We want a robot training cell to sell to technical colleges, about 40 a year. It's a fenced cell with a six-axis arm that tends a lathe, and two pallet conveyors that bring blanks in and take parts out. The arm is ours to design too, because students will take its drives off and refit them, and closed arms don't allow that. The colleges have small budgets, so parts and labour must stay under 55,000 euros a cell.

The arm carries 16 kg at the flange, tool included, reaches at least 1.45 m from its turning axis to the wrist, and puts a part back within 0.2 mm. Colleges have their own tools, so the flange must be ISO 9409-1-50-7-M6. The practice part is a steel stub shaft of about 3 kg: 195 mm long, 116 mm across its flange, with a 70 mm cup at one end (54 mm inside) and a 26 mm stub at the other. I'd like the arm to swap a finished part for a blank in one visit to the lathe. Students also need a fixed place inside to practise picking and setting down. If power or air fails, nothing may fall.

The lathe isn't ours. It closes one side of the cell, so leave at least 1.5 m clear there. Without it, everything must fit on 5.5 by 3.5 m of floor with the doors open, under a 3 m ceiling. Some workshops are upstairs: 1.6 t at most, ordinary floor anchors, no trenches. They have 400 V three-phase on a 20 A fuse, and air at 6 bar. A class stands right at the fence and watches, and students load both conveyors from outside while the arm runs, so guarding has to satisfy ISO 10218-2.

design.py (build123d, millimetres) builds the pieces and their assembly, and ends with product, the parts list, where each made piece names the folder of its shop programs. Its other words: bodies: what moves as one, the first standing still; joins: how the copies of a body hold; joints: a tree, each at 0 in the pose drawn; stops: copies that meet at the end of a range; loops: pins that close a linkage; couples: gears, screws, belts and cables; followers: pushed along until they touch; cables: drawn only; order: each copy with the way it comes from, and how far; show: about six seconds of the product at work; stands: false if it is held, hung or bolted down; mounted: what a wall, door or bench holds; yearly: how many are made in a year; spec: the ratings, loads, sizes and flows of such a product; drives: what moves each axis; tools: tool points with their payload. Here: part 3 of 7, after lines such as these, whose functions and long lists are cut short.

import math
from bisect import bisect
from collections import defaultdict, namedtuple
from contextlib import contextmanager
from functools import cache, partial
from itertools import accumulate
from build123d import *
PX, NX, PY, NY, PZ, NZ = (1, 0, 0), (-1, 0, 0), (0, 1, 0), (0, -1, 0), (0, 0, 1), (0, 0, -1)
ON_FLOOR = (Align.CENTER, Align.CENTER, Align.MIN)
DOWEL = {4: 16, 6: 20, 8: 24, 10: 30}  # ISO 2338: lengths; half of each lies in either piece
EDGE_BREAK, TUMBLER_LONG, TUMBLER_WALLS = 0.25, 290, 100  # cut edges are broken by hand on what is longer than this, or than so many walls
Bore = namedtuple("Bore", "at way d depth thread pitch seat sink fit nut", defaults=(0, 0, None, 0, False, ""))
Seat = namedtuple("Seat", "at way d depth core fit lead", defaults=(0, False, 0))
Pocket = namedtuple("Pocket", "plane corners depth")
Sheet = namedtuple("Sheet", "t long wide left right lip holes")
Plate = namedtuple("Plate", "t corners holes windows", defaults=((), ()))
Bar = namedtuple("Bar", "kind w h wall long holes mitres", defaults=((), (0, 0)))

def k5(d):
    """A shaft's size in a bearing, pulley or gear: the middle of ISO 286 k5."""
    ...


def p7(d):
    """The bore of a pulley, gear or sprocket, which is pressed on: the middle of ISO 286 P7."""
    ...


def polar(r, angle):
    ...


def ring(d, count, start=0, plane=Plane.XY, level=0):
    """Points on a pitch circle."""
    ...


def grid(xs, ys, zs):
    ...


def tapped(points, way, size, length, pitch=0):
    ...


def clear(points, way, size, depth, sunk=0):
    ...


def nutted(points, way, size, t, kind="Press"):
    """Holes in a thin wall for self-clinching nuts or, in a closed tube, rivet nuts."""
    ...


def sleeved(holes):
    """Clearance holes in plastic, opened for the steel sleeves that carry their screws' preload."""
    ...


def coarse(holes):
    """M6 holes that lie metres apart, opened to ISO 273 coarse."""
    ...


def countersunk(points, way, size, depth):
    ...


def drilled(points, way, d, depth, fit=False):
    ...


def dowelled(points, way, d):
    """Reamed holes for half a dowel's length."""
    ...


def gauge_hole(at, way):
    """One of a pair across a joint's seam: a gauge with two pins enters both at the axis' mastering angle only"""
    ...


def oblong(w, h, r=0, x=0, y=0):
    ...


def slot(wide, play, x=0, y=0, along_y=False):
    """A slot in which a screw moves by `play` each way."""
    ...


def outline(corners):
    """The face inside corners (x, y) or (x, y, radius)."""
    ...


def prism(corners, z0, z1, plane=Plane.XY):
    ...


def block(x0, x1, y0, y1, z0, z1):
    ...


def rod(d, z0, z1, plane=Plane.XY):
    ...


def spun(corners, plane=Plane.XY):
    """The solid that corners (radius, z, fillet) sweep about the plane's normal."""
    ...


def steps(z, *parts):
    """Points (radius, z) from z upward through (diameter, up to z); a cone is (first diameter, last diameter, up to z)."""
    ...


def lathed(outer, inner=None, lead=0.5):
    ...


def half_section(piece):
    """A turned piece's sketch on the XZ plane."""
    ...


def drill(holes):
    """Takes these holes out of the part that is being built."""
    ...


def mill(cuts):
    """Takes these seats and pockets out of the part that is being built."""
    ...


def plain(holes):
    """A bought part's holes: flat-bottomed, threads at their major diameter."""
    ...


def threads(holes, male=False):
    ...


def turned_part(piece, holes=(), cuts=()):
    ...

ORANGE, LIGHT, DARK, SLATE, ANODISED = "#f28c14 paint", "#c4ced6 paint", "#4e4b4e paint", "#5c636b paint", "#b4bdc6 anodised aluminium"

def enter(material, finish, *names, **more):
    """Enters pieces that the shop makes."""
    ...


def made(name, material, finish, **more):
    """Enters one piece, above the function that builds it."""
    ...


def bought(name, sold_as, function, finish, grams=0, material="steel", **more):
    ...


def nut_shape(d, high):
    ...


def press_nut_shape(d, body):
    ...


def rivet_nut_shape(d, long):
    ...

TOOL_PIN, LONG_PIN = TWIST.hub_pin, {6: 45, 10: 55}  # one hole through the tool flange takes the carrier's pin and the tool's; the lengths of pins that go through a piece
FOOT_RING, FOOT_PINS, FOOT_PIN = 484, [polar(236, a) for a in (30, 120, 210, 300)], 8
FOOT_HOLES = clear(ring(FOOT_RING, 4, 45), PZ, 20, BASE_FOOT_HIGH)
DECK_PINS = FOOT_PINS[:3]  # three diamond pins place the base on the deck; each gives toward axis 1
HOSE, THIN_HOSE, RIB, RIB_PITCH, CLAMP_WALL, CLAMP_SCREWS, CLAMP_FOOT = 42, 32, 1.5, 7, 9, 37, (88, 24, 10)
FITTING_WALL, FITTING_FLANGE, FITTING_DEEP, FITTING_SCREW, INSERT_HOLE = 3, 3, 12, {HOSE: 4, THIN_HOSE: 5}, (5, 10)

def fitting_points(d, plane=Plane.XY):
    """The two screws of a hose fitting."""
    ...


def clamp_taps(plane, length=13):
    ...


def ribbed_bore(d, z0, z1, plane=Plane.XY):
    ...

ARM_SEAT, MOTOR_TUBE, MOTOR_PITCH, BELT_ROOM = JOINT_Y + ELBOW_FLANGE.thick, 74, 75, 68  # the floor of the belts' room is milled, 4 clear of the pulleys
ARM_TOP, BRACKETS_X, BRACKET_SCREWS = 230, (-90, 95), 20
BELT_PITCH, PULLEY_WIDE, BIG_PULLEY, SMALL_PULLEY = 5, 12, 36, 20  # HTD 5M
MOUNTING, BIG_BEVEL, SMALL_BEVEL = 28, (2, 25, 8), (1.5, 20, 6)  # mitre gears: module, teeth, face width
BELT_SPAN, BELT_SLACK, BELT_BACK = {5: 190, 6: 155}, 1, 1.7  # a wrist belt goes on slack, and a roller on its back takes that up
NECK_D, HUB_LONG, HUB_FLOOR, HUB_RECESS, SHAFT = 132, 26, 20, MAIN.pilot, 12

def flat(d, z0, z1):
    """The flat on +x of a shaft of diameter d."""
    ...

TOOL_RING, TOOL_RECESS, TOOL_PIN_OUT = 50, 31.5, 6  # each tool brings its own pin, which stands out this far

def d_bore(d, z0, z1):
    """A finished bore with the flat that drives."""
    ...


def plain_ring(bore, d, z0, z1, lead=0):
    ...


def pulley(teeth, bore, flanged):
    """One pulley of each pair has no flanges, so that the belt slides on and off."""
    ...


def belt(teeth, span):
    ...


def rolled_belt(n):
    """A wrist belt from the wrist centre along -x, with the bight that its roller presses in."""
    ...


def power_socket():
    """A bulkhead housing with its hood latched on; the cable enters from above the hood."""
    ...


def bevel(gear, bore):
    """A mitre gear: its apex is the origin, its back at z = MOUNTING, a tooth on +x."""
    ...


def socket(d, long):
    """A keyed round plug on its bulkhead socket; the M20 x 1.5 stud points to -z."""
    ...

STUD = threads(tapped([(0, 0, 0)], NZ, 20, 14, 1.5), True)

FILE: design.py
bought("Cross pulley", f"plain timing pulley HTD {SMALL_PULLEY}-5M-09, D bore {SHAFT} P7", partial(pulley, SMALL_PULLEY, SHAFT, False), "aluminium", material="aluminium")
bought("Motor belt", f"timing belt HTD {2 * MOTOR_PITCH + BIG_PULLEY * BELT_PITCH}-5M-09", partial(belt, BIG_PULLEY, MOTOR_PITCH), "black rubber", 15, "rubber CR")
for name, n in (("Tilt belt", 5), ("Twist belt", 6)):
    bought(name, f"timing belt HTD {2 * BELT_SPAN[n] + SMALL_PULLEY * BELT_PITCH}-5M-09", partial(rolled_belt, n), "black rubber", 15, "rubber CR")
for name, gear, bore in (("Tube mitre gear", BIG_BEVEL, 25), ("Big mitre gear", BIG_BEVEL, SHAFT), ("Small mitre gear", SMALL_BEVEL, SHAFT)):
    bought(name, f"hardened mitre gear module {gear[0]}, {gear[1]} teeth, D bore {bore} P7", partial(bevel, gear, bore), "blackened steel")
bought("Press nut M5", "CLINCH M5", partial(press_nut_shape, 5, 8.7), "zinc steel")
bought("Rivet nut M6", "knurled flush rivet nut M6 x 14", partial(rivet_nut_shape, 6, 14), "zinc steel", threads=threads(tapped([(0, 0, -4)], NZ, 6, 10)))
bought("Air coupling", "compressed-air coupling 10 mm on M20 bulkhead stud", partial(socket, 26, 40), "brass", 90, "brass", threads=STUD)
bought("Base socket", "keyed round data connector 12-pole on M20 bulkhead socket", partial(socket, 26, 48), "#55585c paint", 120, "aluminium", threads=STUD)
bought("Power socket", "keyed rectangular connector size 16B, 32 poles and earth, 500 V 16 A, with hood", power_socket, "#a8adb4 paint", 620, "aluminium")
bought("Insert M4", "INSERT M4x8", partial(plain_ring, 4, 5, -8, 0), "brass", material="brass")


# ================================================================ tool and valve box
STEEL, ALLOY, SHEET_STEEL = "mild steel S235", "aluminium 6061-T6", "steel DC01"
THIN, THICK = 1.52, 2.28  # sheet
# Tool block: z = 0 on the flange, -x is up
BLOCK_SIDE, BLOCK_LONG, BLOCK_FLOOR, BLOCK_BORE, RISER_AT, VALVE_AT = 80, 140, 70, 25, 98, 46
RISER_SCREWS, RISER_PINS, GRIPPER_PINS = grid((-18, 18), (-27, 27), [0]), grid((-30, 30), [0], [0]), grid([0], (-30, 30), [0])
BLOCK_SCREWS = clear(ring(TOOL_RING, 4, 45, level=BLOCK_LONG), NZ, 6, BLOCK_LONG, BLOCK_LONG - BLOCK_FLOOR)
BLOCK_HOLES = (BLOCK_SCREWS + drilled([(0, 0, BLOCK_LONG)], NZ, BLOCK_BORE, 115) + drilled([(TOOL_RING / 2, 0, 0)], PZ, TOOL_PIN, DOWEL[TOOL_PIN] - TOOL_PIN_OUT + 1.5, True) + tapped(grid((-30, 30), (-30, 30), [BLOCK_LONG]), NZ, 6, 14)
               + tapped([(-BLOCK_SIDE / 2, y, RISER_AT + x) for x, y, _ in RISER_SCREWS], PX, 6, 14) + [h for s in (-1, 1) for h in tapped([(0, s * BLOCK_SIDE / 2, VALVE_AT)], (0, -s, 0), 20, 14, 1.5)]
               + dowelled([(-BLOCK_SIDE / 2, y, RISER_AT + x) for x, y, _ in RISER_PINS], PX, 6) + dowelled([(x, y, BLOCK_LONG) for x, y, _ in GRIPPER_PINS], NZ, 6) + gauge_hole((BLOCK_SIDE / 2, 0, 10), NX))
BLOCK_SPIGOT = (TOOL_RECESS - 0.03, 5)
RISER_HIGH, CHUCK_HIGH, CHUCK_RING = 55, 145, 98
RISER = lathed(steps(0, (86, 8), (86, 132, 33), (132, RISER_HIGH)), steps(0, (40, RISER_HIGH)))
RISER_CLEAR = clear([(x, y, RISER_HIGH) for x, y, _ in RISER_SCREWS], NZ, 6, RISER_HIGH, 36)
RISER_TAPS = tapped(ring(CHUCK_RING, 3, 60, level=RISER_HIGH), NZ, 8, 16) + dowelled(ring(CHUCK_RING, 2, 90, level=RISER_HIGH), NZ, 6) + dowelled(RISER_PINS, PZ, 6)
CHUCK_HOLES = clear(ring(CHUCK_RING, 3, 60, level=CHUCK_HIGH), NZ, 8, CHUCK_HIGH, 28)
JAW_STROKE, JAW_LONG, JAW_PROUD, JAW_SCREWS, GRIPPED = 8, 31.75, 3, (9, 23), 70
OVERTRAVEL = 2  # what is left of a chuck jaw's stroke when it meets the workpiece
JAW_TAPS = tapped(grid(JAW_SCREWS, [0], [JAW_PROUD]), NZ, 5, 16)
GRIPPER_SIZE, GRIPPER_JAW, FINGER_FOOT = (76, 110, 50), 4, 21
GRIPPER_HOLES = clear(grid((-30, 30), (-30, 30), [GRIPPER_SIZE[2]]), NZ, 6, GRIPPER_SIZE[2], 17)
WORKPIECE = lathed(steps(0, (GRIPPED, 52), (116, 72), (44, 80), (26, 140), (26, 14, 160), (14, 195)), steps(0, (54, 44), (0, 195)), 1)


def finger_bar(wide, long):
    return Bar("rect", wide, 19.05, 0, long, clear([(x - wide / 2, 0, long) for x in JAW_SCREWS], NZ, 5, long, long - FINGER_FOOT))


# A gripper finger is bored out above its foot, to take the workpiece by its cup as the chuck does
GRIPPER_FINGER = finger_bar(44.45, 68)
FINGER_BORE = Seat((-GRIPPER_FINGER.w / 2 - GRIPPER_JAW - OVERTRAVEL, 0, GRIPPER_FINGER.long), NZ, GRIPPED, GRIPPER_FINGER.long - FINGER_FOOT, 10)
FINGER_HOLES = clear([(*h.at[:2], FINGER_FOOT) for h in GRIPPER_FINGER.holes], NZ, 5, FINGER_FOOT)


@made("Tool block", ALLOY, ANODISED)
def make_tool_block():
    with BuildPart() as part:
        extrude(outline(oblong(BLOCK_SIDE, BLOCK_SIDE, 4)), BLOCK_LONG)
        add(rod(BLOCK_SPIGOT[0], -BLOCK_SPIGOT[1], 0))
        drill(BLOCK_HOLES)
    return part.part


@made("Chuck riser", ALLOY, ANODISED)
def make_chuck_riser():
    return turned_part(RISER, RISER_CLEAR + RISER_TAPS)


@made("Gripper finger", "steel C45", "steel")
def make_gripper_finger():
    with BuildPart() as part:
        Box(GRIPPER_FINGER.w, GRIPPER_FINGER.h, GRIPPER_FINGER.long, align=ON_FLOOR)
        mill([FINGER_BORE])
        drill(FINGER_HOLES)
    return part.part


def jaw_slot(x0, x1, play, top):
    """A T section along x, under the face z = 0."""
    return block(x0, x1, -14 - play, 14 + play, -18 - play, -8 + play) + block(x0, x1, -10 - play, 10 + play, -9, top)


def wedge_rack():
    """A chuck jaw's rack; its two wings pass over and under those of its neighbours"""
    x = 8 - GRIPPED / 2
    return block(x, 1, -9, 9, -18, -8) + block(x, x + 10, 0, 24, -12.75, -8) + block(x, x + 10, -24, 0, -18, -13.25)


def side_rack(play=0):
    """A gripper jaw's rack, or with play its way; the two pass each other"""
    return block(-GRIPPER_JAW - 20 - play, 10 + JAW_STROKE * bool(play), -0.1 if play else 0.25, 8 + play, -28 - play, -18.5 + bool(play)) + block(0, 10, 0.25, 8, -20, -17)


def jaw(rack):
    with BuildPart() as part:
        add([jaw_slot(0, JAW_LONG, 0, JAW_PROUD), rack()])
        plain(JAW_TAPS)
    return part.part


CHUCK_JAWS = [Rot(Z=a) * Pos(GRIPPED / 2, 0, CHUCK_HIGH) for a in (0, 120, 240)]
GRIPPER_JAWS = [Rot(Z=a) * Pos(GRIPPER_JAW, 0, GRIPPER_SIZE[2]) for a in (90, 270)]


def chuck():
    with BuildPart() as part:
        revolve(half_section(lathed(steps(0, (126, 14), (120, CHUCK_HIGH - 34), (156, CHUCK_HIGH)), lead=2)), Axis.Z)
        add([at * jaw_slot(-OVERTRAVEL, JAW_LONG + JAW_STROKE - OVERTRAVEL, 0.04, 1) for at in CHUCK_JAWS], mode=Mode.SUBTRACT)
        add(rod(76, CHUCK_HIGH - 18.04, CHUCK_HIGH - 7.96), mode=Mode.SUBTRACT)
        plain(CHUCK_HOLES + dowelled(ring(CHUCK_RING, 2, 90), PZ, 6))
    return part.part


def gripper():
    with BuildPart() as part:
        extrude(outline(oblong(*GRIPPER_SIZE[:2], 6)), GRIPPER_SIZE[2])
        add([at * (jaw_slot(0, JAW_LONG + JAW_STROKE, 0.04, 1) + side_rack(0.04)) for at in GRIPPER_JAWS], mode=Mode.SUBTRACT)
        plain(GRIPPER_HOLES + dowelled(GRIPPER_PINS, PZ, 6))
    return part.part


def round_valve():
    with BuildPart() as part:
        revolve(half_section(lathed(steps(-9, (20, 0), (44, 10), (62, 60), (72, 84), (50, 94)), lead=2)), Axis.Z)
    return part.part


def gripper_valve():
    """It lies behind the tool block"""
    with BuildPart() as part:
        revolve(half_section(lathed(steps(-9, (20, 0), (36, 36)), lead=1.5)), Axis.Z)
    return part.part


Unit = namedtuple("Unit", "long wide high modules")


def unit_holes(unit):
    return clear(grid((-unit.long / 2 - 7, unit.long / 2 + 7), [0], [3]), NZ, 5, 3)


def cased_unit(unit):
    """A bought device of several modules side by side, with a fixing lug at each end."""
    with BuildPart() as part:
        Box(unit.long + 28, 24, 3, align=ON_FLOOR)
        Box(unit.long - 4, unit.wide - 4, unit.high - 8, align=ON_FLOOR)
        with GridLocations(1, unit.wide / unit.modules, 1, unit.modules):
            Box(unit.long, unit.wide / unit.modules - 2, unit.high, align=ON_FLOOR)
        plain(unit_holes(unit))
    return part.part


def unit_lugs(units):
    """The points under the lugs of units, listed as (name, place)."""
    return [tuple((at * Pos(h.at[0], 0)).position) for name, at in units for h in unit_holes(UNITS[name])]


def unit_nuts(units, way, t):
    return nutted(unit_lugs(units), way, 5, t)


UNITS = {}
for name, sold_as, unit, finish, grams in (
        ("Valve island", "valve island 24 V, five 5/2 valves, 6 bar", Unit(110, 80, 36, 5), "#ccd3da plastic", 620),
        ("Hose reel", "spring reel 30 N, 300 mm of rope", Unit(56, 50, 44, 1), "#33373b plastic", 260),
        ("Terminal box", "fieldbus I/O box 24 V, 16 channels", Unit(150, 250, 46, 2), "#c0c8d0 paint", 1100),
        ("Servo drives", "six-axis servo drive pack 400 V 7 kVA with brake outputs and safe torque off", Unit(340, 300, 240, 6), "#2d2f33 paint", 15000),
        ("Robot control", "robot control computer 24 V with safety board", Unit(340, 180, 240, 2), "#8a9096 paint", 7000),
        ("PLC", "PLC 24 V with I/O and RFID modules", Unit(125, 320, 130, 8), "#46505a plastic", 1900),
        ("Safety relay", "two-channel safety relay 24 V with monitored reset, lock and valve outputs and two contactors", Unit(110, 135, 120, 3), "#e3c21c plastic", 900),
        ("Power supply", "power supply 400 V to 24 V 20 A with breakers", Unit(125, 200, 130, 4), "#a9b0b6 paint", 2100),
        ("Earth bar", "protective earth bar, six clamps", Unit(70, 24, 20, 1), "brass", 120),
        ("Inverter", "twin conveyor inverter 400 V 2 x 0.37 kW", Unit(150, 160, 150, 2), "#33373b plastic", 2400)):
    UNITS[name] = unit
    bought(name, sold_as, partial(cased_unit, unit), finish, grams, "brass" if finish == "brass" else "ABS")

# Valve box: a tray with folded ends on two brackets, under a hood
VALVE_BOX, VALVE_CENTRE, BRACKET_HIGH = (440, 280, 78), (-80, 60), 66
TRAY_LONG, TRAY_INLET = VALVE_BOX[1] - 12, Plane((184, -196, 0), x_dir=PX, z_dir=NZ)
TRAY_POST = Plane((244, -60, 0), x_dir=NY, z_dir=NZ)  # a post hangs here, and holds the motor hose's end
# The tool hose lies in the tray in a bight, from its anchor to the hole in front; a spring reel draws the bight back, and lets it pay out 2 x BIGHT_RUN
TOOL_HOSE, TOOL_HOSE_Z, BIGHT_R, BIGHT_X, BIGHT_RUN = 24, 28, 78, -40, 195
HOSE_LANE = TRAY_LONG / 2 - VALVE_CENTRE[1]
TRAY_UNITS, ANCHOR_AT = [("Hose reel", Pos(HOSE_LANE + BIGHT_R, 162, THICK))], (HOSE_LANE + 2 * BIGHT_R, -BIGHT_X - BIGHT_RUN - 15)
ANCHOR_HOLES = clear(grid((-24, 24), [0], [4]), NZ, 5, 4)
HOOD_SCREWS = grid((16, VALVE_BOX[0] - 16), (-100, 100), [0])
SILENCER_AT = Plane((322, VALVE_BOX[1] / 2, 52), x_dir=PX, z_dir=PY)
HOOD_UNITS = [("Valve island", Pos(105, y) * Rot(X=180)) for y in (50, -60)] + [("Terminal box", Pos(322, 0) * Rot(X=180))]
TRAY_HOLES = clear([(y - VALVE_CENTRE[1] + TRAY_LONG / 2, VALVE_CENTRE[0] - x, THICK) for x in BRACKETS_X for y in (-BRACKET_SCREWS, BRACKET_SCREWS)], NZ, 6, THICK)

SHEETS = {"Valve tray": Sheet(THICK, TRAY_LONG, VALVE_BOX[0] + 30, *[VALVE_BOX[2] - THICK] * 2, 44, TRAY_HOLES
                              + nutted([(TRAY_LONG / 2 + y, VALVE_BOX[0] / 2 - x, VALVE_BOX[2] - THICK) for x, y, _ in HOOD_SCREWS], NZ, 5, THICK)
                              + [Bore((HOSE_LANE, s * (VALVE_BOX[0] / 2 + 15), TOOL_HOSE_Z), (0, -s, 0), 30, THICK) for s in (-1, 1)]
                              + drilled([tuple(TRAY_INLET.origin)], PZ, THIN_HOSE + 2 * FITTING_WALL + 0.5, THICK) + nutted(fitting_points(THIN_HOSE, TRAY_INLET), PZ, FITTING_SCREW[THIN_HOSE], THICK)
                              + nutted([h.at for h in clamp_taps(TRAY_POST)], PZ, 5, THICK)
                              + unit_nuts(TRAY_UNITS, NZ, THICK) + nutted([(ANCHOR_AT[0] + h.at[0], ANCHOR_AT[1], THICK) for h in ANCHOR_HOLES], NZ, 5, THICK)),
          "Valve hood": Sheet(THICK, VALVE_BOX[0], VALVE_BOX[1], VALVE_BOX[2], VALVE_BOX[2], 0, clear(HOOD_SCREWS, PZ, 5, THICK) + unit_nuts(HOOD_UNITS, PZ, THICK) + drilled([(205, 0, 0)], PZ, 30, THICK)
                              + drilled([tuple(SILENCER_AT.origin)], NY, 20.5, THICK))}
BARS = {"Chuck finger": finger_bar(JAW_LONG, 42), "Gripper finger": GRIPPER_FINGER,
        "Valve bracket": Bar("rect", 25.4, 63.5, 0, BRACKET_HIGH, clear(grid([0], (-BRACKET_SCREWS, BRACKET_SCREWS), [BRACKET_HIGH]), NZ, 6, BRACKET_HIGH))}
PLATES = {}


def fitting_holes(d):
    return clear(fitting_points(d, Plane.XY.offset(FITTING_FLANGE)), NZ, FITTING_SCREW[d], FITTING_FLANGE)


def hose_fitting(d):
    """Its flange lies on z = 0, and its body in the wall."""
    with BuildPart() as part:
        add([rod(d + 2 * FITTING_WALL, -FITTING_DEEP, 0), rod(d + 14, 0, FITTING_FLANGE), prism(slot(12, d / 2 + 11), 0, FITTING_FLANGE)])
        add(ribbed_bore(d, -FITTING_DEEP, FITTING_FLANGE), mode=Mode.SUBTRACT)
        plain(fitting_holes(d))
    return part.part


def hose_anchor():
    with BuildPart() as part:
        eye = Plane((0, 0, TOOL_HOSE_Z - THICK), z_dir=PY)
        add([prism(oblong(62, 20, 3), 0, 4), block(-14, 14, -10, 10, 4, TOOL_HOSE_Z - THICK), rod(TOOL_HOSE + 10, -10, 10, eye)])
        add(rod(TOOL_HOSE, -10, 10, eye), mode=Mode.SUBTRACT)
        plain(ANCHOR_HOLES)
    return part.part


def silencer():
    with BuildPart() as part:
        revolve(half_section(lathed(steps(-14, (20, 0), (44, 13)), steps(-14, (12, 6), (0, 13)), 1.5)), Axis.Z)
    return part.part


enter("aluminium 5052-H32", "#7d828b paint", "Valve tray", "Valve hood")
enter("steel C45", "steel", "Chuck finger")
enter(ALLOY, ORANGE, "Valve bracket")
for name, sold_as, shape, rack, grams in (("Chuck", "pneumatic gripper cylinder 125, three jaws on wedge rack, 1800 N at 6 bar", chuck, wedge_rack, 4200),
                                       ("Gripper", "pneumatic gripper cylinder 100, two jaws on rack and pinion, 660 N at 6 bar", gripper, side_rack, 900)):
    bought(name, sold_as, shape, ANODISED, grams, "aluminium")
    bought(f"{name} jaw", sold_as, partial(jaw, rack), "steel", threads=threads(JAW_TAPS))
for d in (HOSE, THIN_HOSE):
    bought(f"Hose fitting {d}", f"flanged fitting with locking ribs for corrugated hose {d}", partial(hose_fitting, d), "#26272a plastic", material="PA6")
bought("Hose anchor", f"ribbed clamp for corrugated hose {TOOL_HOSE}", hose_anchor, "aluminium", material="aluminium")
bought("Silencer", "flat exhaust silencer on M20 bulkhead stud", silencer, "#ccd3da plastic", 25, "PA6", threads=STUD)
bought("Workpiece", "turned blank of a flanged stub shaft", partial(turned_part, WORKPIECE), "steel", prop=True)
# Each of these shuts the air in, in both lines of its cylinder, when the supply is vented or lost; so neither chuck nor gripper lets go.
for name, size, shape, grams in (("Holding valve", "G1/4", round_valve, 520), ("Gripper valve", "G1/8", gripper_valve, 110)):
    bought(name, f"pneumatic pressure-holding valve {size}, twin piloted checks, 6 bar, M20 stud", shape, "aluminium", grams, "aluminium", threads=threads(tapped([(0, 0, 0)], NZ, 20, 9, 1.5), True))


# ================================================================ platform; the origin is the fence's rear right corner on the floor
WIDE, DEEP_LEFT, DEEP_RIGHT, FENCE_HIGH = 2790, 2245, 2220, 1900
DECK_TOP, DECK_THICK, BEAM_W, BEAM_H, TUBE_WALL = 140, 9.53, 50.8, 101.6, 3
DECK_LOW = DECK_TOP - DECK_THICK
ROBOT_AT, STRIP, LEFT_STRIP, TONGUE, CUT_CORNER = (-1770, -1015), 660, 870, (-2430, -1430, -1310), 120
CABLE_DROP, MAINS_AT, AIR_AT, EARTH_AT = (-1750, -250), (-1340, -145), (-960, -300), (-1730, -150)
PAD_THICK, FOOT_PLATE, FOOT_STUD, FOOT_ACCESS = 25.4, 12.7, 48, 38
DECK_HOLES = clear([(ROBOT_AT[0] + h.at[0], ROBOT_AT[1] + h.at[1], DECK_THICK) for h in FOOT_HOLES], NZ, 20, DECK_THICK) + drilled([(ROBOT_AT[0] + x, ROBOT_AT[1] + y, DECK_THICK) for x, y in DECK_PINS], NZ, FOOT_PIN, DECK_THICK + 1, True)
PLATES["Deck"] = Plate(DECK_THICK, [(0, 0), (-WIDE, 0), (-WIDE, -LEFT_STRIP), (TONGUE[0], -LEFT_STRIP, 10), (TONGUE[0], TONGUE[2]), (TONGUE[1] - CUT_CORNER, TONGUE[2]), (TONGUE[1], TONGUE[2] + CUT_CORNER), (TONGUE[1], -STRIP, 10), (0, -STRIP)],
                       DECK_HOLES, [oblong(70, 130, 10, -1540, -660), oblong(70, 100, 10, -1130, -535), oblong(70, 50, 10, *CABLE_DROP), oblong(50, 50, 10, *MAINS_AT), oblong(50, 50, 10, *AIR_AT)])
PLATES["Robot pad"] = Plate(PAD_THICK, oblong(390, 390, 20), tapped(ring(FOOT_RING, 4, 45, level=PAD_THICK), NZ, 20, PAD_THICK + 5))
for name, anchor in (("Foot plate", 38), ("Long foot plate", 105)):  # a levelling foot inside the beam, and a floor anchor clear of the deck's edge
    PLATES[name] = Plate(FOOT_PLATE, oblong(anchor + 98, 90, 8, 36 - anchor / 2), tapped([(FOOT_STUD, 0, FOOT_PLATE)], NZ, 16, FOOT_PLATE + 4) + clear([(-anchor, 0, FOOT_PLATE)], NZ, 10, FOOT_PLATE))
HALF, BACK_BEAM = BEAM_W / 2, -60 - BEAM_W / 2
BEHIND, KNEE = BACK_BEAM - HALF, HALF * math.tan(math.radians(22.5))
CORNER = [(TONGUE[1] - CUT_CORNER - KNEE, TONGUE[2] + HALF), (TONGUE[1] - HALF, TONGUE[2] + CUT_CORNER + KNEE)]
# The frame under the deck: centre lines and mitres
BEAMS = [("Back beam", (-2730, BACK_BEAM), (-50, BACK_BEAM), (0, 0)), ("Left beam", (-2730 + HALF, BEHIND), (-2730 + HALF, 10 - LEFT_STRIP), (0, 0)), ("Right beam", (-50 - HALF, BEHIND), (-50 - HALF, BEAM_W - STRIP), (0, 0)),
         *[("Cross beam", (x, BEHIND), (x, TONGUE[2] + BEAM_W), (0, 0)) for x in (TONGUE[0] + HALF, -2040)], ("Tongue beam", CORNER[1], (CORNER[1][0], BEHIND), (-22.5, 0)),
         ("Corner beam", *CORNER, (-22.5, 22.5)), ("Front beam", (TONGUE[0], CORNER[0][1]), CORNER[0], (0, 22.5)), ("Strip beam", (TONGUE[1], HALF - STRIP), (-50, HALF - STRIP), (0, 0))]
BARS |= {name: Bar("box", BEAM_W, BEAM_H, TUBE_WALL, math.dist(a, b), (), mitres) for name, a, b, mitres in BEAMS}
BARS["Side skirt"] = Bar("rect", 9.525, BEAM_H, 0, STRIP)
FEET = [*[("Foot plate", "Front beam", x, CORNER[0][1], 90) for x in (-2330, -1960, -1605)], *[("Foot plate", "Strip beam", x, HALF - STRIP, 90) for x in (-1375, -725)],
        *[("Long foot plate", "Back beam", x, BACK_BEAM, -90) for x in (-155, -780, -1850, -2620)], ("Long foot plate", "Left beam", -2730 + HALF, -800, 0), ("Long foot plate", "Right beam", -50 - HALF, -540, 180)]
STUDS = [(round(x + polar(FOOT_STUD, angle)[0], 1), round(y + polar(FOOT_STUD, angle)[1], 1)) for _, _, x, y, angle in FEET]
DECK_HOLES += drilled([(*p, DECK_THICK) for p in STUDS], NZ, FOOT_ACCESS, DECK_THICK)  # a key and a socket reach each foot and its nut from above
enter(STEEL, LIGHT, "Deck", "Robot pad", "Foot plate", "Long foot plate", *dict.fromkeys(b[0] for b in BEAMS), "Side skirt")


def levelling_foot():
    with BuildPart() as part:
        add(spun([(0, 0), (40, 0), (40, 6), (14, 12), (8, 12), (8, 80), (0, 80)]))
        with BuildSketch(Plane.XY.offset(80)):
            RegularPolygon(4, 6, major_radius=False)
        extrude(amount=-9, mode=Mode.SUBTRACT)
    return part.part


def hole_plug():
    with BuildPart() as part:
        r = FOOT_ACCESS / 2
        add(spun([(0, 1), (r + 1.5, 1), (r + 1.5, 0), (r - 0.1, 0), (r - 0.1, -DECK_THICK - 0.2), (r + 0.4, -DECK_THICK - 0.2), (r - 0.6, -13), (r - 1.3, -13), (r - 1.3, -0.5), (0, -0.5)]))
    return part.part


bought("Hole plug", f"snap-in hole plug {FOOT_ACCESS}", hole_plug, "#c4ced6 plastic", material="PP")
for d, high in ((8, 6.8), (12, 10.8), (16, 14.8)):
    bought(f"Lock nut M{d}", f"ISO4032 M{d}", partial(nut_shape, d, high), "zinc steel")
bought("Levelling foot", "levelling foot M16 x 68 with hexagon socket, pad 80", levelling_foot, "zinc steel", threads=threads(tapped([(0, 0, 80)], NZ, 16, 68), True))

# ================================================================ fence: 45 mm profile with two smooth faces, two 8 mm slots and an M6 core
# The machine that the cell tends closes the open front; it is not part of the product.
SIDE, SLOT, SLOT_FLOOR, LIP, CORE, PANE, PANE_GRIP = 45, 8.4, 10, 4.5, 4.8, 8, 12  # a pane has 0.5 all round to grow in
MID, END_TAP = SIDE / 2, 24
CHANNEL_SIZE, CHANNEL_WALL = (70, 75), 3
POST_TOP, DOOR_GAP, DOOR_TOP = FENCE_HIGH - CHANNEL_SIZE[1], 5, FENCE_HIGH - CHANNEL_SIZE[1] - 10
CHANNEL_RUN = POST_TOP + 28
# Where the guard locks' cables pass the channels' floors and walls
ENTRIES, ENTRY_Y, ENTRY_WAY = {"Cable entry": (-1540, 130), "Long cable entry": (-1190, 210)}, -104, CHANNEL_RUN + 20  # on the control cabinet's roof: x and length
DOOR_GLAND = (-61, -720)  # the right door's cable hangs in a loop from here to a clip on the leaf
CHANNEL_WAYS = [Bore((*p, POST_TOP), PZ, d, CHANNEL_WALL) for p, d in ((DOOR_GLAND, 20.5), ((-1794, -2222), 12))]
CHANNEL_WAYS += [Bore((x, -CHANNEL_SIZE[0], ENTRY_WAY), PY, 16, CHANNEL_WALL) for x, _ in ENTRIES.values()]
CHANNEL_WAYS += [Bore((*p, CHANNEL_RUN), way, 16, CHANNEL_WALL) for p, way in (((-80, -35), PX), ((-2720, -35), NX), ((-2755, -2175), NY))]
HINGE_OUT, DOOR_SWING, HINGE_HIGH, HINGE_ROWS, POST_SCREWS, POST_FOOT = 8, 80, 70, (-20, 20), (-15, 0, 15), 19.05
QUARTER = [(SLOT_FLOOR, 5.5), (14.5, 10), (MID - LIP, 10), (MID - LIP, SLOT / 2), (MID, SLOT / 2), (MID, MID - 0.5), (MID - 0.5, MID)]
CHAMBER = [(5.5, 7), (8.6, 7), (13.6, 12), (MID - 2, 12), (MID - 2, MID - 2), (5.5, MID - 2)]
QUADRANTS = ((1, 1), (-1, 1), (-1, -1), (1, -1))
PROFILE = [(sx * x, sy * y) for sx, sy in QUADRANTS for x, y in QUARTER[::sx * sy]]
PROFILE_VOIDS = [[(sx * x, sy * y) for x, y in CHAMBER[::sx * sy]] for sx, sy in QUADRANTS] + [[p[:2] for p in ring(CORE, 8, 22.5)]]
SILL = 16  # the left window's bottom rail is a slim profile with one slot, so that the chuck has room beside it
SILL_SECTION = [(s * x, s * y) for s in (1, -1) for x, y in [(-MID + 0.5, -SILL / 2), (MID - 0.5, -SILL / 2), (MID, 0.5 - SILL / 2), *[(MID, -SLOT / 2), (SLOT_FLOOR, -SLOT / 2), (SLOT_FLOOR, SLOT / 2), (MID, SLOT / 2)] * (s > 0), (MID, SILL / 2 - 0.5)]]
CHANNEL = [(s * x, y) for s in (1, -1) for x, y in [(35, 0), (35, 75), (28, 75), (28, 72), (32, 72), (32, 3)][::s]]
Length = namedtuple("Length", "long holes")
PROFILES, CHANNELS, PANES = {}, {}, {}


def foot_screws(name):
    """A post has two more screws in its web; the side skirt leaves the right hinge post no room for its outer one."""
    return POST_SCREWS[name == "Right hinge post":] if "post" in name else [0]


def end_taps(long, name):
    """The stile of a wall panel stands on a pin."""
    foot = drilled([(0, 0, 0)], PZ, 6.1, 12) if name == "Wall stile" else tapped(grid([0], foot_screws(name), [0]), PZ, 6, END_TAP)
    return foot + tapped([(0, 0, long)], NZ, 6, END_TAP)


def profile_part(piece, corners=PROFILE, voids=PROFILE_VOIDS):
    with BuildPart() as part:
        extrude(outline(corners), piece.long, dir=PZ)
        chamfer(part.faces().filter_by(Axis.Z).edges(), EDGE_BREAK)
        add([prism(void, 0, piece.long) for void in voids], mode=Mode.SUBTRACT)
        drill(piece.holes)
    return part.part


def channel_part(piece):
    with BuildPart() as part:
        extrude(outline(CHANNEL), piece.long, dir=PZ)
        chamfer(part.faces().filter_by(Axis.Z).edges(), EDGE_BREAK)
        drill(piece.holes)
    return part.part


def profile(name, long, holes=None):
    """Enters a length of the profile, tapped at both ends unless its holes are given."""
    if name not in PROFILES:
        PROFILES[name] = Length(long, end_taps(long, name) if holes is None else holes)
        enter("aluminium 6063-T6", ANODISED if "post" in name or "beam" in name else "#9fa6b0 anodised aluminium", name)
    return name


HINGE_SCREW, LATCH_SIZE, TIE_THICK = DOOR_GAP / 2 + MID, (76, 290, 34), 4.76
LATCH_HOLES = clear(grid([0], (-110, 110), [LATCH_SIZE[2]]), NZ, 6, LATCH_SIZE[2], LATCH_SIZE[2] - 5)
ARMATURE, WIRE_WAY = 5, (14, 14)  # the cable's way through a lock or a button box (x, z)
# Each door's lock, the right door's inner face and both conveyors have an emergency stop; beside it is an escape release inside the fence, and a reset outside
LATCH_PORTS, BUTTON_BOX = tapped(grid([2], (-30, 30), [LATCH_SIZE[2]]), NZ, 20, 15, 1.5), (44, 150, 36)
BUTTON_PORTS, BUTTON_BOX_HOLES = tapped(grid([0], (-25, 25), [BUTTON_BOX[2]]), NZ, 20, 15, 1.5), clear(grid([0], (-62, 62), [BUTTON_BOX[2]]), NZ, 6, BUTTON_BOX[2], BUTTON_BOX[2] - 5)
ARMATURE_HOLES = countersunk(grid([SIDE + DOOR_GAP], (-55, 55), [ARMATURE]), NZ, 6, ARMATURE)
PLATES["Tie plate"] = Plate(TIE_THICK, oblong(2 * SIDE - 6, 36, 4), clear(grid((-MID, MID), [0], [TIE_THICK]), NZ, 6, TIE_THICK))
PLATES["Post foot"] = Plate(POST_FOOT, oblong(130, 60, 4, -35), countersunk([(x, 0, 0) for x in POST_SCREWS], PZ, 6, POST_FOOT) + clear([(-40, 0, POST_FOOT)], NZ, 12, POST_FOOT))  # anchored inside the fence
# Angles join the top channels in their corners
ANGLE_HIGH, ANGLE_LONG, ANGLE_SHORT = 70, 150, 70
SHEETS["Corner angle"] = Sheet(THICK, ANGLE_HIGH, ANGLE_LONG, ANGLE_SHORT, 0, 0, clear(grid([ANGLE_HIGH / 2], (-20, 55), [THICK]), NZ, 6, THICK) + clear([(ANGLE_HIGH / 2, THICK - ANGLE_LONG / 2, 50)], NY, 6, THICK))
enter(SHEET_STEEL, "#7f858d paint", "Corner angle")
enter("aluminium 5052-H32", ANODISED, "Tie plate")
enter(STEEL, LIGHT, "Post foot")


def hinge_holes(side):
    return clear(grid([side * HINGE_SCREW], [5 - HINGE_OUT], HINGE_ROWS), NY, 6, 5)


def hinge_leaf(side):
    """The post's leaf (-1), with its pin, or the door's leaf (1); y points out of the cell."""
    half = HINGE_HIGH / 2
    with BuildPart() as part:
        add(block(*sorted((side * 8, side * 44)), -HINGE_OUT, 5 - HINGE_OUT, -half, half))
        for z0, z1 in ([(-14.9, 14.9)] if side > 0 else [(-half, -15), (15, half)]):
            add([rod(14, z0, z1), block(*sorted((0, side * 9)), -6.5, 5 - HINGE_OUT, z0, z1)])
        add(rod(8 if side < 0 else 8.08, -half, half), mode=Mode.ADD if side < 0 else Mode.SUBTRACT)
        plain(hinge_holes(side))
    return part.part


# An overhead stay ends each door's swing: its arm turns on a bracket inside the leaf, and its slider runs in a rail under the channel, up to a rubber buffer.
# 100 N at the wide leaf's edge pull it with 650 N. The origin is over the pivot, on the channel's underside; x runs away from the hinge
STAY_PIVOT, STAY_ARM, STAY_IN, STAY_RAIL, SLIDER, SLIDER_Z, STAY_BUFFER = 250, 380, 35, (22, 16), (16, 7), -12, 24


def slider_at(angle):
    """Where the slider stands when the door is so far open."""
    shut = Vector(STAY_PIVOT, -STAY_IN - MID - HINGE_OUT)
    pivot = shut.rotate(Axis.Z, angle) - shut
    return pivot.X + math.sqrt(STAY_ARM ** 2 - pivot.Y ** 2)


STAY_SLOT = (slider_at(DOOR_SWING) - SLIDER[0] / 2, STAY_ARM + 16)
STAY_TAPS = tapped(grid((*[round(STAY_SLOT[0]) - STAY_BUFFER - x for x in (32, 12)], STAY_SLOT[1] + 10), [0], [0]), NZ, 5, 12)
BRACKET_HOLES = clear(grid((-22, 22), [-11], [DOOR_TOP - MID - POST_TOP]), PY, 6, STAY_IN - MID + 11, 7)


def stay_part(what):
    (wide, high), (d, thick) = STAY_RAIL, SLIDER
    with BuildPart() as part:
        if what == "rail":
            add(block(STAY_TAPS[0].at[0] - 10, STAY_TAPS[-1].at[0] + 8, -wide / 2, wide / 2, -high, 0))
            add([block(*STAY_SLOT, -d / 2 - 0.1, d / 2 + 0.1, SLIDER_Z - 0.1, SLIDER_Z + thick + 0.1), block(*STAY_SLOT, -4.5, 4.5, -high, SLIDER_Z)], mode=Mode.SUBTRACT)
            plain(STAY_TAPS)
        elif what == "arm":
            slider = Plane((STAY_ARM, 0, 0))
            add([prism(slot(20, STAY_ARM / 2, STAY_ARM / 2), -high - 6, -high - 2), rod(8, -high - 2, SLIDER_Z, slider), rod(d, SLIDER_Z, SLIDER_Z + thick, slider)])
            add(rod(8.08, -high - 6, -high - 2), mode=Mode.SUBTRACT)
        else:
            add([block(-32, 32, BRACKET_HOLES[0].at[1], STAY_IN - MID, BRACKET_HOLES[0].at[2] - 10, -high - 6.1), rod(8, -high - 6.1, -high - 1.9), rod(13, -high - 1.9, -high - 0.4)])
            plain(BRACKET_HOLES)
    return part.part


CLIP_AT, CLIP_CABLE = -800, (-14, 0, 5)  # along the right wall; the cable's place beside the clip's screw
CLIP_HOLE = clear([(0, 0, 2)], NZ, 6, 2)


def cable_clip():
    eye = Plane(CLIP_CABLE, z_dir=PY)
    with BuildPart() as part:
        add([prism(oblong(21, 13, 1, -3.5), 0, 2), rod(10, -6.5, 6.5, eye)])
        add(rod(6, -6.5, 6.5, eye), mode=Mode.SUBTRACT)
        plain(CLIP_HOLE)
    return part.part


def wiring_room(long, high):
    return [rod(8, -long / 2, long / 2, Plane((WIRE_WAY[0], 0, WIRE_WAY[1]), z_dir=PY)), block(-11, WIRE_WAY[0] + 5, -42, 42, 6, high - 15)]


def door_switch():
    with BuildPart() as part:
        extrude(outline(oblong(*LATCH_SIZE[:2], 5, 14)), LATCH_SIZE[2])
        add(block(MID + 3, 60, -150, 150, 0, ARMATURE), mode=Mode.SUBTRACT)
        add(wiring_room(*LATCH_SIZE[1:]), mode=Mode.SUBTRACT)
        plain(LATCH_HOLES + LATCH_PORTS)
    return part.part


def button_box():
    with BuildPart() as part:
        extrude(outline(oblong(*BUTTON_BOX[:2], 5)), BUTTON_BOX[2])
        add(wiring_room(*BUTTON_BOX[1:]), mode=Mode.SUBTRACT)
        plain(BUTTON_BOX_HOLES + BUTTON_PORTS)
    return part.part


def push_button():
    with BuildPart() as part:
        add(spun([(0, -14), (10, -14), (10, 0), (15, 0), (15, 8, 2), (11, 8), (11, 10), (0, 10)]))
    return part.part


def pendant():
    """It hangs beside its post."""
    with BuildPart() as part:
        add([prism(oblong(60, 130, 4, -10, 45), 0, 3), prism(oblong(170, 230, 20, -110, 60), 0, 50), rod(34, 50, 66, Plane((-55, 145, 0)))])
        add(prism(oblong(120, 130, 4, -115, 45), 48, 50), mode=Mode.SUBTRACT)
        plain(SERVICE_HOLES)
    return part.part


def dump_valve():
    with BuildPart() as part:
        add([prism(oblong(40, 130, 4, 0, 45), 0, 3), block(-30, 30, -20, 40, 3, 58), *[rod(26, 58, 92, Plane((x, 10, 0))) for x in (-15, 15)], rod(30, 20, 70, Plane((0, 0, 32), z_dir=NY))])
        plain(SERVICE_HOLES)
    return part.part


def armature():
    """The steel plate across the gap that the lock's magnet holds"""
    with BuildPart() as part:
        extrude(outline(oblong(34, 160, 3, SIDE + DOOR_GAP - 3)), ARMATURE)
        drill(ARMATURE_HOLES)
    return part.part


FILLER_AT = 1675  # a post closes the cabinets' bay
# The post on its other side carries the air's service unit, the pendant and the main switch, outside the fence
SERVICE_X, SERVICE_HOLES, MAIN_SWITCH_HIGH = 965 + MID, clear(grid([0], (60, 95), [3]), NZ, 6, 3), 1400


def service_unit():
    with BuildPart() as part:
        add([prism(oblong(40, 130, 4, 0, 45), 0, 3), block(-30, 30, -20, 40, 3, 58), rod(42, 20, 120, Plane((0, 0, 32), z_dir=NY)), rod(36, 58, 76, Plane((0, 10, 0)))])
        plain(SERVICE_HOLES)
    return part.part


def end_cap():
    with BuildPart() as part:
        extrude(outline(oblong(*CHANNEL_SIZE, 2, 0, CHANNEL_SIZE[1] / 2)), 3, dir=NZ)
        add(block(-32, 32, 3, 72, 0, 10) - block(-29.5, 29.5, 5.5, 69.5, 0, 10))
    return part.part


for name, side in (("Hinge post leaf", -1), ("Hinge door leaf", 1)):
    bought(name, "die-cast profile hinge 45", partial(hinge_leaf, side), ANODISED, material="zinc")
bought("Cable clip", "rubber-lined P clip for a 6 mm cable", cable_clip, "zinc steel")
for what, finish, material in (("rail", ANODISED, "aluminium"), ("arm", "zinc steel", "steel"), ("bracket", "zinc steel", "steel")):
    bought(f"Stay {what}", f"overhead door stay, arm {STAY_ARM}, with slide rail and rubber buffer, for doors to 80 kg", partial(stay_part, what), finish, material=material, threads=threads(STAY_TAPS) * (what == "rail"))
bought("Door switch", "two-channel magnetic guard lock 24 V, 1000 N with power, 40 N without, with two button ports", door_switch, "#7d848c plastic", 650, "PA6-GF30", threads=threads(LATCH_PORTS))
bought("Button box", "enclosure for two push buttons, IP65", button_box, "#e3c21c plastic", 140, "PC", threads=threads(BUTTON_PORTS))
bought("Reset button", "push button 24 V, reset and door request", push_button, "#3f74b5 plastic", 40, "PA6", threads=STUD)
bought("Escape button", "latching push button 24 V, escape release, two breaking contacts", push_button, "#3c9a4a plastic", 40, "PA6", threads=STUD)
bought("Pendant", "teach pendant 24 V with emergency stop, enabling switch and mode key, in its holder", pendant, "#46505a plastic", 1500, "ABS")
bought("Dump valve", "two-channel monitored safety exhaust valve 24 V, 6 bar", dump_valve, "aluminium", 900, "aluminium")
bought("Lock armature", "coded armature plate for a guard lock", armature, "zinc steel")
bought("Air service unit", "filter regulator 6 bar with lockable dump valve", service_unit, "aluminium", 600, "aluminium")
bought("End cap", "ribbed push-in end cap 70 x 75", end_cap, "#7f858d plastic", material="PP")

# ================================================================ conveyors: x runs from the drive wheel to the idler, z = 0 is the top of the rails
RAIL, BED, EDGE_WIDE, BEAM_Y = 25.4, 6.35, 44.45, 207.5
BED_HALF, BED_LOW, BED_START = BEAM_Y + EDGE_WIDE / 2, -RAIL - BED, -230
CHAIN_PITCH, WHEEL_TEETH, SPROCKET_TEETH, CHAIN_HIGH, CHAIN_HALF = 12.7, 58, 19, 17, 5.9  # ISO 606 08B, over its pins
STRIP_THICK, STRIP_WIDE, BEND_THICK = 3.175, 41.275, 19.05  # the chain slides on acetal strips that the inner rails hold down
# A conveyor chain slides on its lower link plates: the rivets' ends hang free in a groove, and acetal covers are snapped over their tops
RIVET_END, RIVET_D, GROOVE, COVERED_HIGH = 1.3, 4.45, (5.5, 1.8), 19
STRIP_TOP = STRIP_THICK - RAIL
CHAIN_LOW, HUB_LOW, HUB_HIGH, LIMITER_NM = STRIP_TOP - RIVET_END, 0.55, CHAIN_HIGH, 18
LANE = CHAIN_PITCH / 2 / math.sin(math.pi / WHEEL_TEETH)
GAP, GUIDE = 7, 28.575
INNER_Y, OUTER_Y = LANE - GAP - GUIDE / 2, LANE + GAP + GUIDE / 2
STRIP_Y = INNER_Y + (STRIP_WIDE - GUIDE) / 2
GEARMOTOR_X, TRANSFER_Z, CASE_DEEP, CASE_WIDE, CASE_X = 577.85, BED_LOW - 75, 200, 350, (-70, 740)
TAKE_UP = 13  # idler and gearmotor each move by half the length of a pair of links, after which such a pair is taken out
HANDOVER_X, PALLET_SIDE, PALLET_THICK, STOP_Y = 2010, 180, 12.7, -170
STOP_SIZE, PAWL_D, PAWL_STROKE = (50, 24, 22), 12, 9  # a stop's pawl rises in front of a pallet, and sinks to let it go on round the loop
SHOE_D, SHOE_HIGH, SHOE_LONG, SHOES = 13.5, 5, 25, grid((-55, 55), [0], [0])  # two round shoes follow the lane through its bends
GUARD, GUARD_LIFT, GUARD_SCREWS, SADDLE = 3.04, -STRIP_TOP, grid([160], (-40, 40), [0]), 6.35
PALLET_LIFT = 1  # the chain carries the pallet, and the rails only catch its tilt; the shoes are set to this from above, again as they wear, and locked
# Each conveyor has one stop within the arm's reach, and one at its loading place; the chain stands while the pallet waits at either.
# The right loading place lies beyond its tunnel. The left one lies inside its tunnel, whose mouth a light curtain guards.
Conveyor = namedtuple("Conveyor", "place high span end corners stands stops pallet tunnel")
CONVEYORS = {"Right": Conveyor(Pos(-370, -310), 785, 1485.9, 2220, (60, 0), (-150, 1030, 2195), (-46, 1336), 670, (450, 890)),
             "Left": Conveyor(Pos(-2770, -2370) * Rot(Z=90), 690, 1219.2, 1450, (0, 100), (-130, 1128.1), (-46, 1052), 260, (-180, 100, 270, 670, 930, 1330))}
UNIT_SCREWS, UNIT_HIGH, PULL_BLOCK = 37, 50, (80, 40)
UNIT_HOLES = clear(grid((-UNIT_SCREWS, UNIT_SCREWS), (-UNIT_SCREWS, UNIT_SCREWS), [-14]), PZ, 6, 14)
UNIT_TAP = tapped([(34, 0, -24)], NX, 8, 13)
CASE_SCREWS = grid((80, 400, 770), (-160, 160), [CASE_DEEP])
GEARMOTOR_TAPS = tapped(grid((-45, 45), (-40, 40), [0]), PZ, 8, 22)
GEARMOTOR_Z = BED_LOW - CASE_DEEP + THICK
WHEEL_SHAFT = lathed(steps(TRANSFER_Z + 0.5, (k5(25), CHAIN_LOW + HUB_HIGH)))
WHEEL_FLATS = [flat(25, TRANSFER_Z - 2, TRANSFER_Z + HUB_HIGH), flat(25, STRIP_TOP + HUB_LOW, -2)]
# A nest takes a workpiece by its collar and stub; lifted by 12, the workpiece slides out through the slot, under the tunnel's roof
PALLET_SCREWS, NEST_BORE, NEST_FOOT, NEST_HIGH = grid([0], (-38, 38), [0]), 26.5, 12, 126
NEST = lathed(steps(0, (88, NEST_FOOT), (63, NEST_HIGH)), steps(0, (NEST_BORE, NEST_HIGH - 8.5), (44.5, NEST_HIGH)), 1)
NEST_SLOT = [Pocket(Plane((-33, 0, NEST_FOOT + 0.5 + NEST_HIGH / 2), x_dir=PZ, z_dir=NX), oblong(NEST_HIGH, NEST_BORE + 0.5, 6.35), 33)]
NEST_HOLES = clear([(x, y, NEST_FOOT) for x, y, _ in PALLET_SCREWS], NZ, 4, NEST_FOOT)
STOP_HOLES = clear(grid((-17, 17), [0], [STOP_SIZE[2]]), NZ, 5, STOP_SIZE[2], 8)
REST_X, REST_THICK, REST_SCREWS = 290, 9.5, grid((-90, 90), [0], [0])  # the transfer chain's spans lie on an acetal plate
BEAM_PLATE_X, BEAM_PEGS_X = 1388, (1700, 1780)  # a tie plate and two pegs hang under the right conveyor's near beam
BUTTON_BOX_X = {"Left": 20, "Right": 1250}  # on the far beam, at each loading place
STANDOFF = {"Right": 0, "Left": 53.975}  # from the far edge rail to the tunnel's wall; a bar fills it
SPACER_X, SPACER_SUNK = (-100, 400, 850, 1200), 9
APRON_SCREWS = grid([1420], (-100, 100), [0]) + grid([1365], (-185, 185), [0])
LUG, END_SCREWS = 19.05, grid([s * (CASE_WIDE / 2 - THICK - 19.05 / 2) for s in (-1, 1)], [CASE_DEEP / 2], [THICK])


def spread(x0, x1, count):
    return [round(x0 + (x1 - x0) * k / (count - 1)) for k in range(count)]


def edge_ends(c):
    return BED_START + c.corners[0], c.end - c.corners[1]


def edge_screws(c):
    return spread(edge_ends(c)[0] + 70, edge_ends(c)[1] - 75, 4)


def bed_outline(c):
    """The end that lies in the cell has its corners cut off."""
    side = [(BED_START, BED_HALF - c.corners[0]), *[(x, BED_HALF) for x in edge_ends(c)], (c.end, BED_HALF - c.corners[1])]
    return list(dict.fromkeys([(x, -y) for x, y in side] + side[::-1]))


def inner_screws(c):
    return spread(190, c.span - 190, 2)


def outer_screws(c):
    return spread(60, c.span - 190, 3)


def sensor_holes(c):
    """Where the stops' cables and air lines pass the bed, clear of the drive case."""
    return [x - 55 for x in c.stops]


def case_end(notch, holes=()):
    half = CASE_WIDE / 2
    return Plate(THICK, [(-half, 0, 5.5), *notch, (half, 0, 5.5), (half, CASE_DEEP - 1, 5.5), (-half, CASE_DEEP - 1, 5.5)], holes)


def wheel_guard():
    """A lid, flush with the rails, that keeps fingers from the nip of chain and wheel."""
    r, side = LANE - GAP, INNER_Y - GUIDE / 2 - 1.5
    half = [(190, side, 4), (98, side, 2), (98, r, 2), (-r, r, r)]
    return Plate(GUARD, half + [(x, -y, radius) for x, y, radius in half[::-1]], countersunk([(x, y, GUARD) for x, y, _ in GUARD_SCREWS], NZ, 4, GUARD))


def u_guide(r, end, screws):
    """A guide that runs round half a circle, and on to x = end; it stands on spacers, flush with the rails."""
    a, b = r + GUIDE / 2, r - GUIDE / 2
    return Plate(BEND_THICK, [(end, -a), (end, -b), (-b, -b, b), (-b, b, b), (end, b), (end, a), (-a, a, a), (-a, -a, a)], tapped([(*p, 0) for p in screws], PZ, 6, 13))


def handover(r):
    """It opens toward the next conveyor."""
    end = CONVEYORS["Right"].end - HANDOVER_X
    return u_guide(r, end, [(-r, 0), (end - 70, -r), (end - 70, r)])


def turned_round(points):
    """Points of the drive end as they lie at the idler, from its axis."""
    return [(-x, y, 0) for x, y, _ in points]


BEND_LEG = 2
PLATES |= {"Outer handover": handover(OUTER_Y), "Inner handover": handover(INNER_Y), "Rail bend": u_guide(OUTER_Y, BEND_LEG, [polar(OUTER_Y, a) for a in (105, 180, 255)]),
           "Pallet": Plate(PALLET_THICK, oblong(PALLET_SIDE, PALLET_SIDE, 20), tapped(PALLET_SCREWS, PZ, 4, PALLET_THICK + 1.5) + tapped(SHOES, PZ, 8, PALLET_THICK + 2.5))}
BEND_SCREWS = [h.at for h in PLATES["Rail bend"].holes]
# The idler's bearing unit, its bend and its guard are all screwed to a plate under the bed, so a pull on the plate takes up the chain and keeps its lane
PLATES["Idler plate"] = Plate(BED, oblong(330, 2 * OUTER_Y + 20, 10, -10), clear(turned_round(BEND_SCREWS), PZ, 6, BED) + tapped([(*h.at[:2], 0) for h in UNIT_HOLES], PZ, 6, BED + 2)
                                + tapped(turned_round(GUARD_SCREWS), PZ, 4, BED + 1.5) + drilled([(0, 0, BED)], NZ, 44, BED), [oblong(22 + TAKE_UP, 66, 1, PULL_BLOCK[0] - TAKE_UP / 2)])
PLATES |= {"Wheel guard": wheel_guard(), "Case end": case_end([]), "Case cover": case_end([(-90, 0), (-90, 126, 10), (64, 126, 10), (64, 0)], clear(END_SCREWS, NZ, 5, THICK)),
           "Motor saddle": Plate(SADDLE, oblong(240, CASE_WIDE - 14, 6), (), [slot(9, TAKE_UP / 2, h.at[0] + TAKE_UP / 2 - 1, h.at[1]) for h in GEARMOTOR_TAPS]),
           "Chain rest": Plate(REST_THICK, oblong(300, 110, 15), sleeved(clear(REST_SCREWS, PZ, 5, REST_THICK)))}
BARS |= {"Guard block": Bar("rect", 50.8, GUARD_LIFT, 0, 120, clear([(0, GUARD_LIFT / 2, 60 + y) for _, y, _ in GUARD_SCREWS], NY, 4, GUARD_LIFT)),
         "Cover lug": Bar("rect", LUG, LUG, 0, 30, tapped([(0, 0, 0)], PZ, 5, 12)),
         "Bend spacer": Bar("round", 19.05, 19.05, 0, RAIL - BEND_THICK, clear([(0, 0, 0)], PZ, 6, RAIL - BEND_THICK)),
         "Beam peg": Bar("round", 25.4, 25.4, 0, 32, countersunk([(0, 0, 32)], NZ, 6, 32)),
         "Rest hanger": Bar("round", 15.875, 15.875, 0, BED_LOW - TRANSFER_Z, [hole for z, way in ((0, PZ), (BED_LOW - TRANSFER_Z, NZ)) for hole in tapped([(0, 0, z)], way, 5, 16)]),
         "Pull block": Bar("rect", 19.05, 63.5, 0, PULL_BLOCK[1], clear(grid([0], (-20, 20), [0]), PZ, 6, PULL_BLOCK[1]) + clear([(9.525, 0, PULL_BLOCK[1] - BED + UNIT_TAP[0].at[2])], NX, 8, 19.05))}
SHEETS["Drive case"] = Sheet(THICK, CASE_X[1] - CASE_X[0], CASE_WIDE, CASE_DEEP, CASE_DEEP, 28, nutted(CASE_SCREWS, NZ, 5, THICK)
                             + drilled([(GEARMOTOR_X - CASE_X[0] + h.at[0] + TAKE_UP / 2 - 1, h.at[1], 0) for h in GEARMOTOR_TAPS], PZ, 9 + TAKE_UP, THICK))
HANGER_SCREWS = clear([(REST_X + x, y, BED) for x, y, _ in REST_SCREWS], NZ, 5, BED)
GROOVES, BED_SCREWS = {}, {}  # the screws go in from below: into the outer rails, the inner rails, and the guides on spacers

for side, c in CONVEYORS.items():
    start, end = edge_ends(c)
    guides = BEND_SCREWS + [(HANDOVER_X + h.at[0], h.at[1], 0) for guide in ("Outer handover", "Inner handover") for h in PLATES[guide].holes if side == "Right"]
    BED_SCREWS[side] = [clear(points, PZ, 6, BED) for points in (grid(outer_screws(c), (-OUTER_Y, OUTER_Y), [0]), grid(inner_screws(c), (-INNER_Y, INNER_Y), [0]), guides)]
    slots = [slot(wide, TAKE_UP / 2, c.span + x + TAKE_UP / 2, y) for wide, points in ((7, turned_round(BEND_SCREWS + GUARD_SCREWS)), (32, [(0, 0, 0)])) for x, y, _ in points]
    PLATES[f"{side} bed"] = Plate(BED, bed_outline(c), sum(BED_SCREWS[side], []) + coarse(clear(grid(edge_screws(c), (-BEAM_Y, BEAM_Y), [BED]), NZ, 6, BED)) + HANGER_SCREWS
                                  + [Bore((CASE_X[0] + x, y, BED), NZ, 6.4, BED) for x, y, _ in CASE_SCREWS] + drilled([(0, 0, BED)], NZ, 44, BED) + drilled(grid(sensor_holes(c), [STOP_Y], [BED]), NZ, 16, BED)
                                  + tapped(GUARD_SCREWS, PZ, 4, BED + 1.5) + tapped([(x + h.at[0], STOP_Y, 0) for x in c.stops for h in STOP_HOLES], PZ, 5, BED + 2)
                                  + tapped([(*h.at[:2], 0) for h in UNIT_HOLES] + grid([c.span + PULL_BLOCK[0]], (-20, 20), [0]), PZ, 6, BED + 2)
                                  + tapped(APRON_SCREWS * (side == "Left"), PZ, 5, BED + 2), slots)
    BARS[f"{side} outer rail"] = Bar("rect", GUIDE, RAIL, 0, c.span - 2 * BEND_LEG - 1, tapped([(0, -RAIL / 2, x - BEND_LEG - 0.5) for x in outer_screws(c)], PY, 6, 12))
    BARS[f"{side} inner rail"] = Bar("rect", GUIDE, -STRIP_TOP, 0, c.span - 200, tapped([(0, STRIP_TOP / 2, x - 100) for x in inner_screws(c)], PY, 6, 13))
    PLATES[f"{side} wear strip"] = Plate(STRIP_THICK, oblong(c.span, STRIP_WIDE, 2, c.span / 2), (), [slot(7, 2, x, INNER_Y - STRIP_Y) for x in inner_screws(c)])
    GROOVES[side] = [Pocket(Plane.XY.offset(STRIP_THICK), oblong(c.span + 12, GROOVE[0], 0, c.span / 2, LANE - STRIP_Y), GROOVE[1])]
    BARS[f"{side} edge rail"] = Bar("rect", EDGE_WIDE, RAIL, 0, end - start, coarse(countersunk([(0, RAIL / 2, x - start) for x in edge_screws(c)], NY, 6, RAIL))
                                    + [h for s in (-1, 1) for h in tapped([(s * EDGE_WIDE / 2, 0, x - start) for x in c.tunnel[:2]], (-s, 0, 0), 5, 12)]
                                    + tapped([(EDGE_WIDE / 2, 0, x - start) for x in SPACER_X if STANDOFF[side]], NX, 6, 12))
    profile(f"{side} bed beam", end - start, tapped([(SLOT_FLOOR, 0, x - start) for x in edge_screws(c)], NX, 6, 22) + tapped([(-SLOT_FLOOR, 0, x - start) for x in c.stands], PX, 6, 22))
    enter(ALLOY, ANODISED, f"{side} bed", f"{side} outer rail", f"{side} inner rail", f"{side} edge rail")
    enter("acetal (POM)", "#d9dcdf plastic", f"{side} wear strip")
enter(ALLOY, ANODISED, "Outer handover", "Inner handover", "Rail bend", "Bend spacer", "Idler plate", "Pallet", "Pull block", "Wheel guard", "Guard block", "Rest hanger", "Beam peg")
enter("acetal (POM)", "#d9dcdf plastic", "Chain rest")
enter(SHEET_STEEL, LIGHT, "Drive case", "Case end", "Case cover")
enter(STEEL, LIGHT, "Motor saddle", "Cover lug")


@made("Wheel shaft", "steel C45", "steel")
def make_wheel_shaft():
    return turned_part(WHEEL_SHAFT, cuts=WHEEL_FLATS)


@made("Pallet nest", "acetal (POM)", "#d9dcdf plastic")
def make_pallet_nest():
    return turned_part(NEST, sleeved(NEST_HOLES), NEST_SLOT)


def pallet_shoe():
    """Its pad lies under z = 0, and a key turns it by its tip."""
    with BuildPart() as part:
        revolve(half_section(lathed(steps(-SHOE_HIGH, (SHOE_D, 0), (8, SHOE_LONG)))), Axis.Z)
        with BuildSketch(Plane.XY.offset(SHOE_LONG)):
            RegularPolygon(2, 6, major_radius=False)
        extrude(amount=-4, mode=Mode.SUBTRACT)
    return part.part


def pitch_r(teeth):
    return CHAIN_PITCH / 2 / math.sin(math.pi / teeth)


def sprocket(teeth, limiter=False):
    """z = 0 is the chain's underside; a conveyor's wheel clears the wear strips."""
    with BuildPart() as part:
        with BuildSketch(Plane.XY.offset(CHAIN_HIGH / 2 - 3.6)):
            Circle(pitch_r(teeth) + 3.4)
            with PolarLocations(pitch_r(teeth) + 0.5, teeth):
                Circle(4.8, mode=Mode.SUBTRACT)
        extrude(amount=7.2)
        add(rod(2 * (pitch_r(teeth) - CHAIN_HALF) - 0.04, HUB_LOW + RIVET_END * (teeth == WHEEL_TEETH), HUB_HIGH))
        if limiter:
            add(rod(56, HUB_HIGH, 40))
        add(d_bore(p7(25), 0, 41), mode=Mode.SUBTRACT)
    return part.part
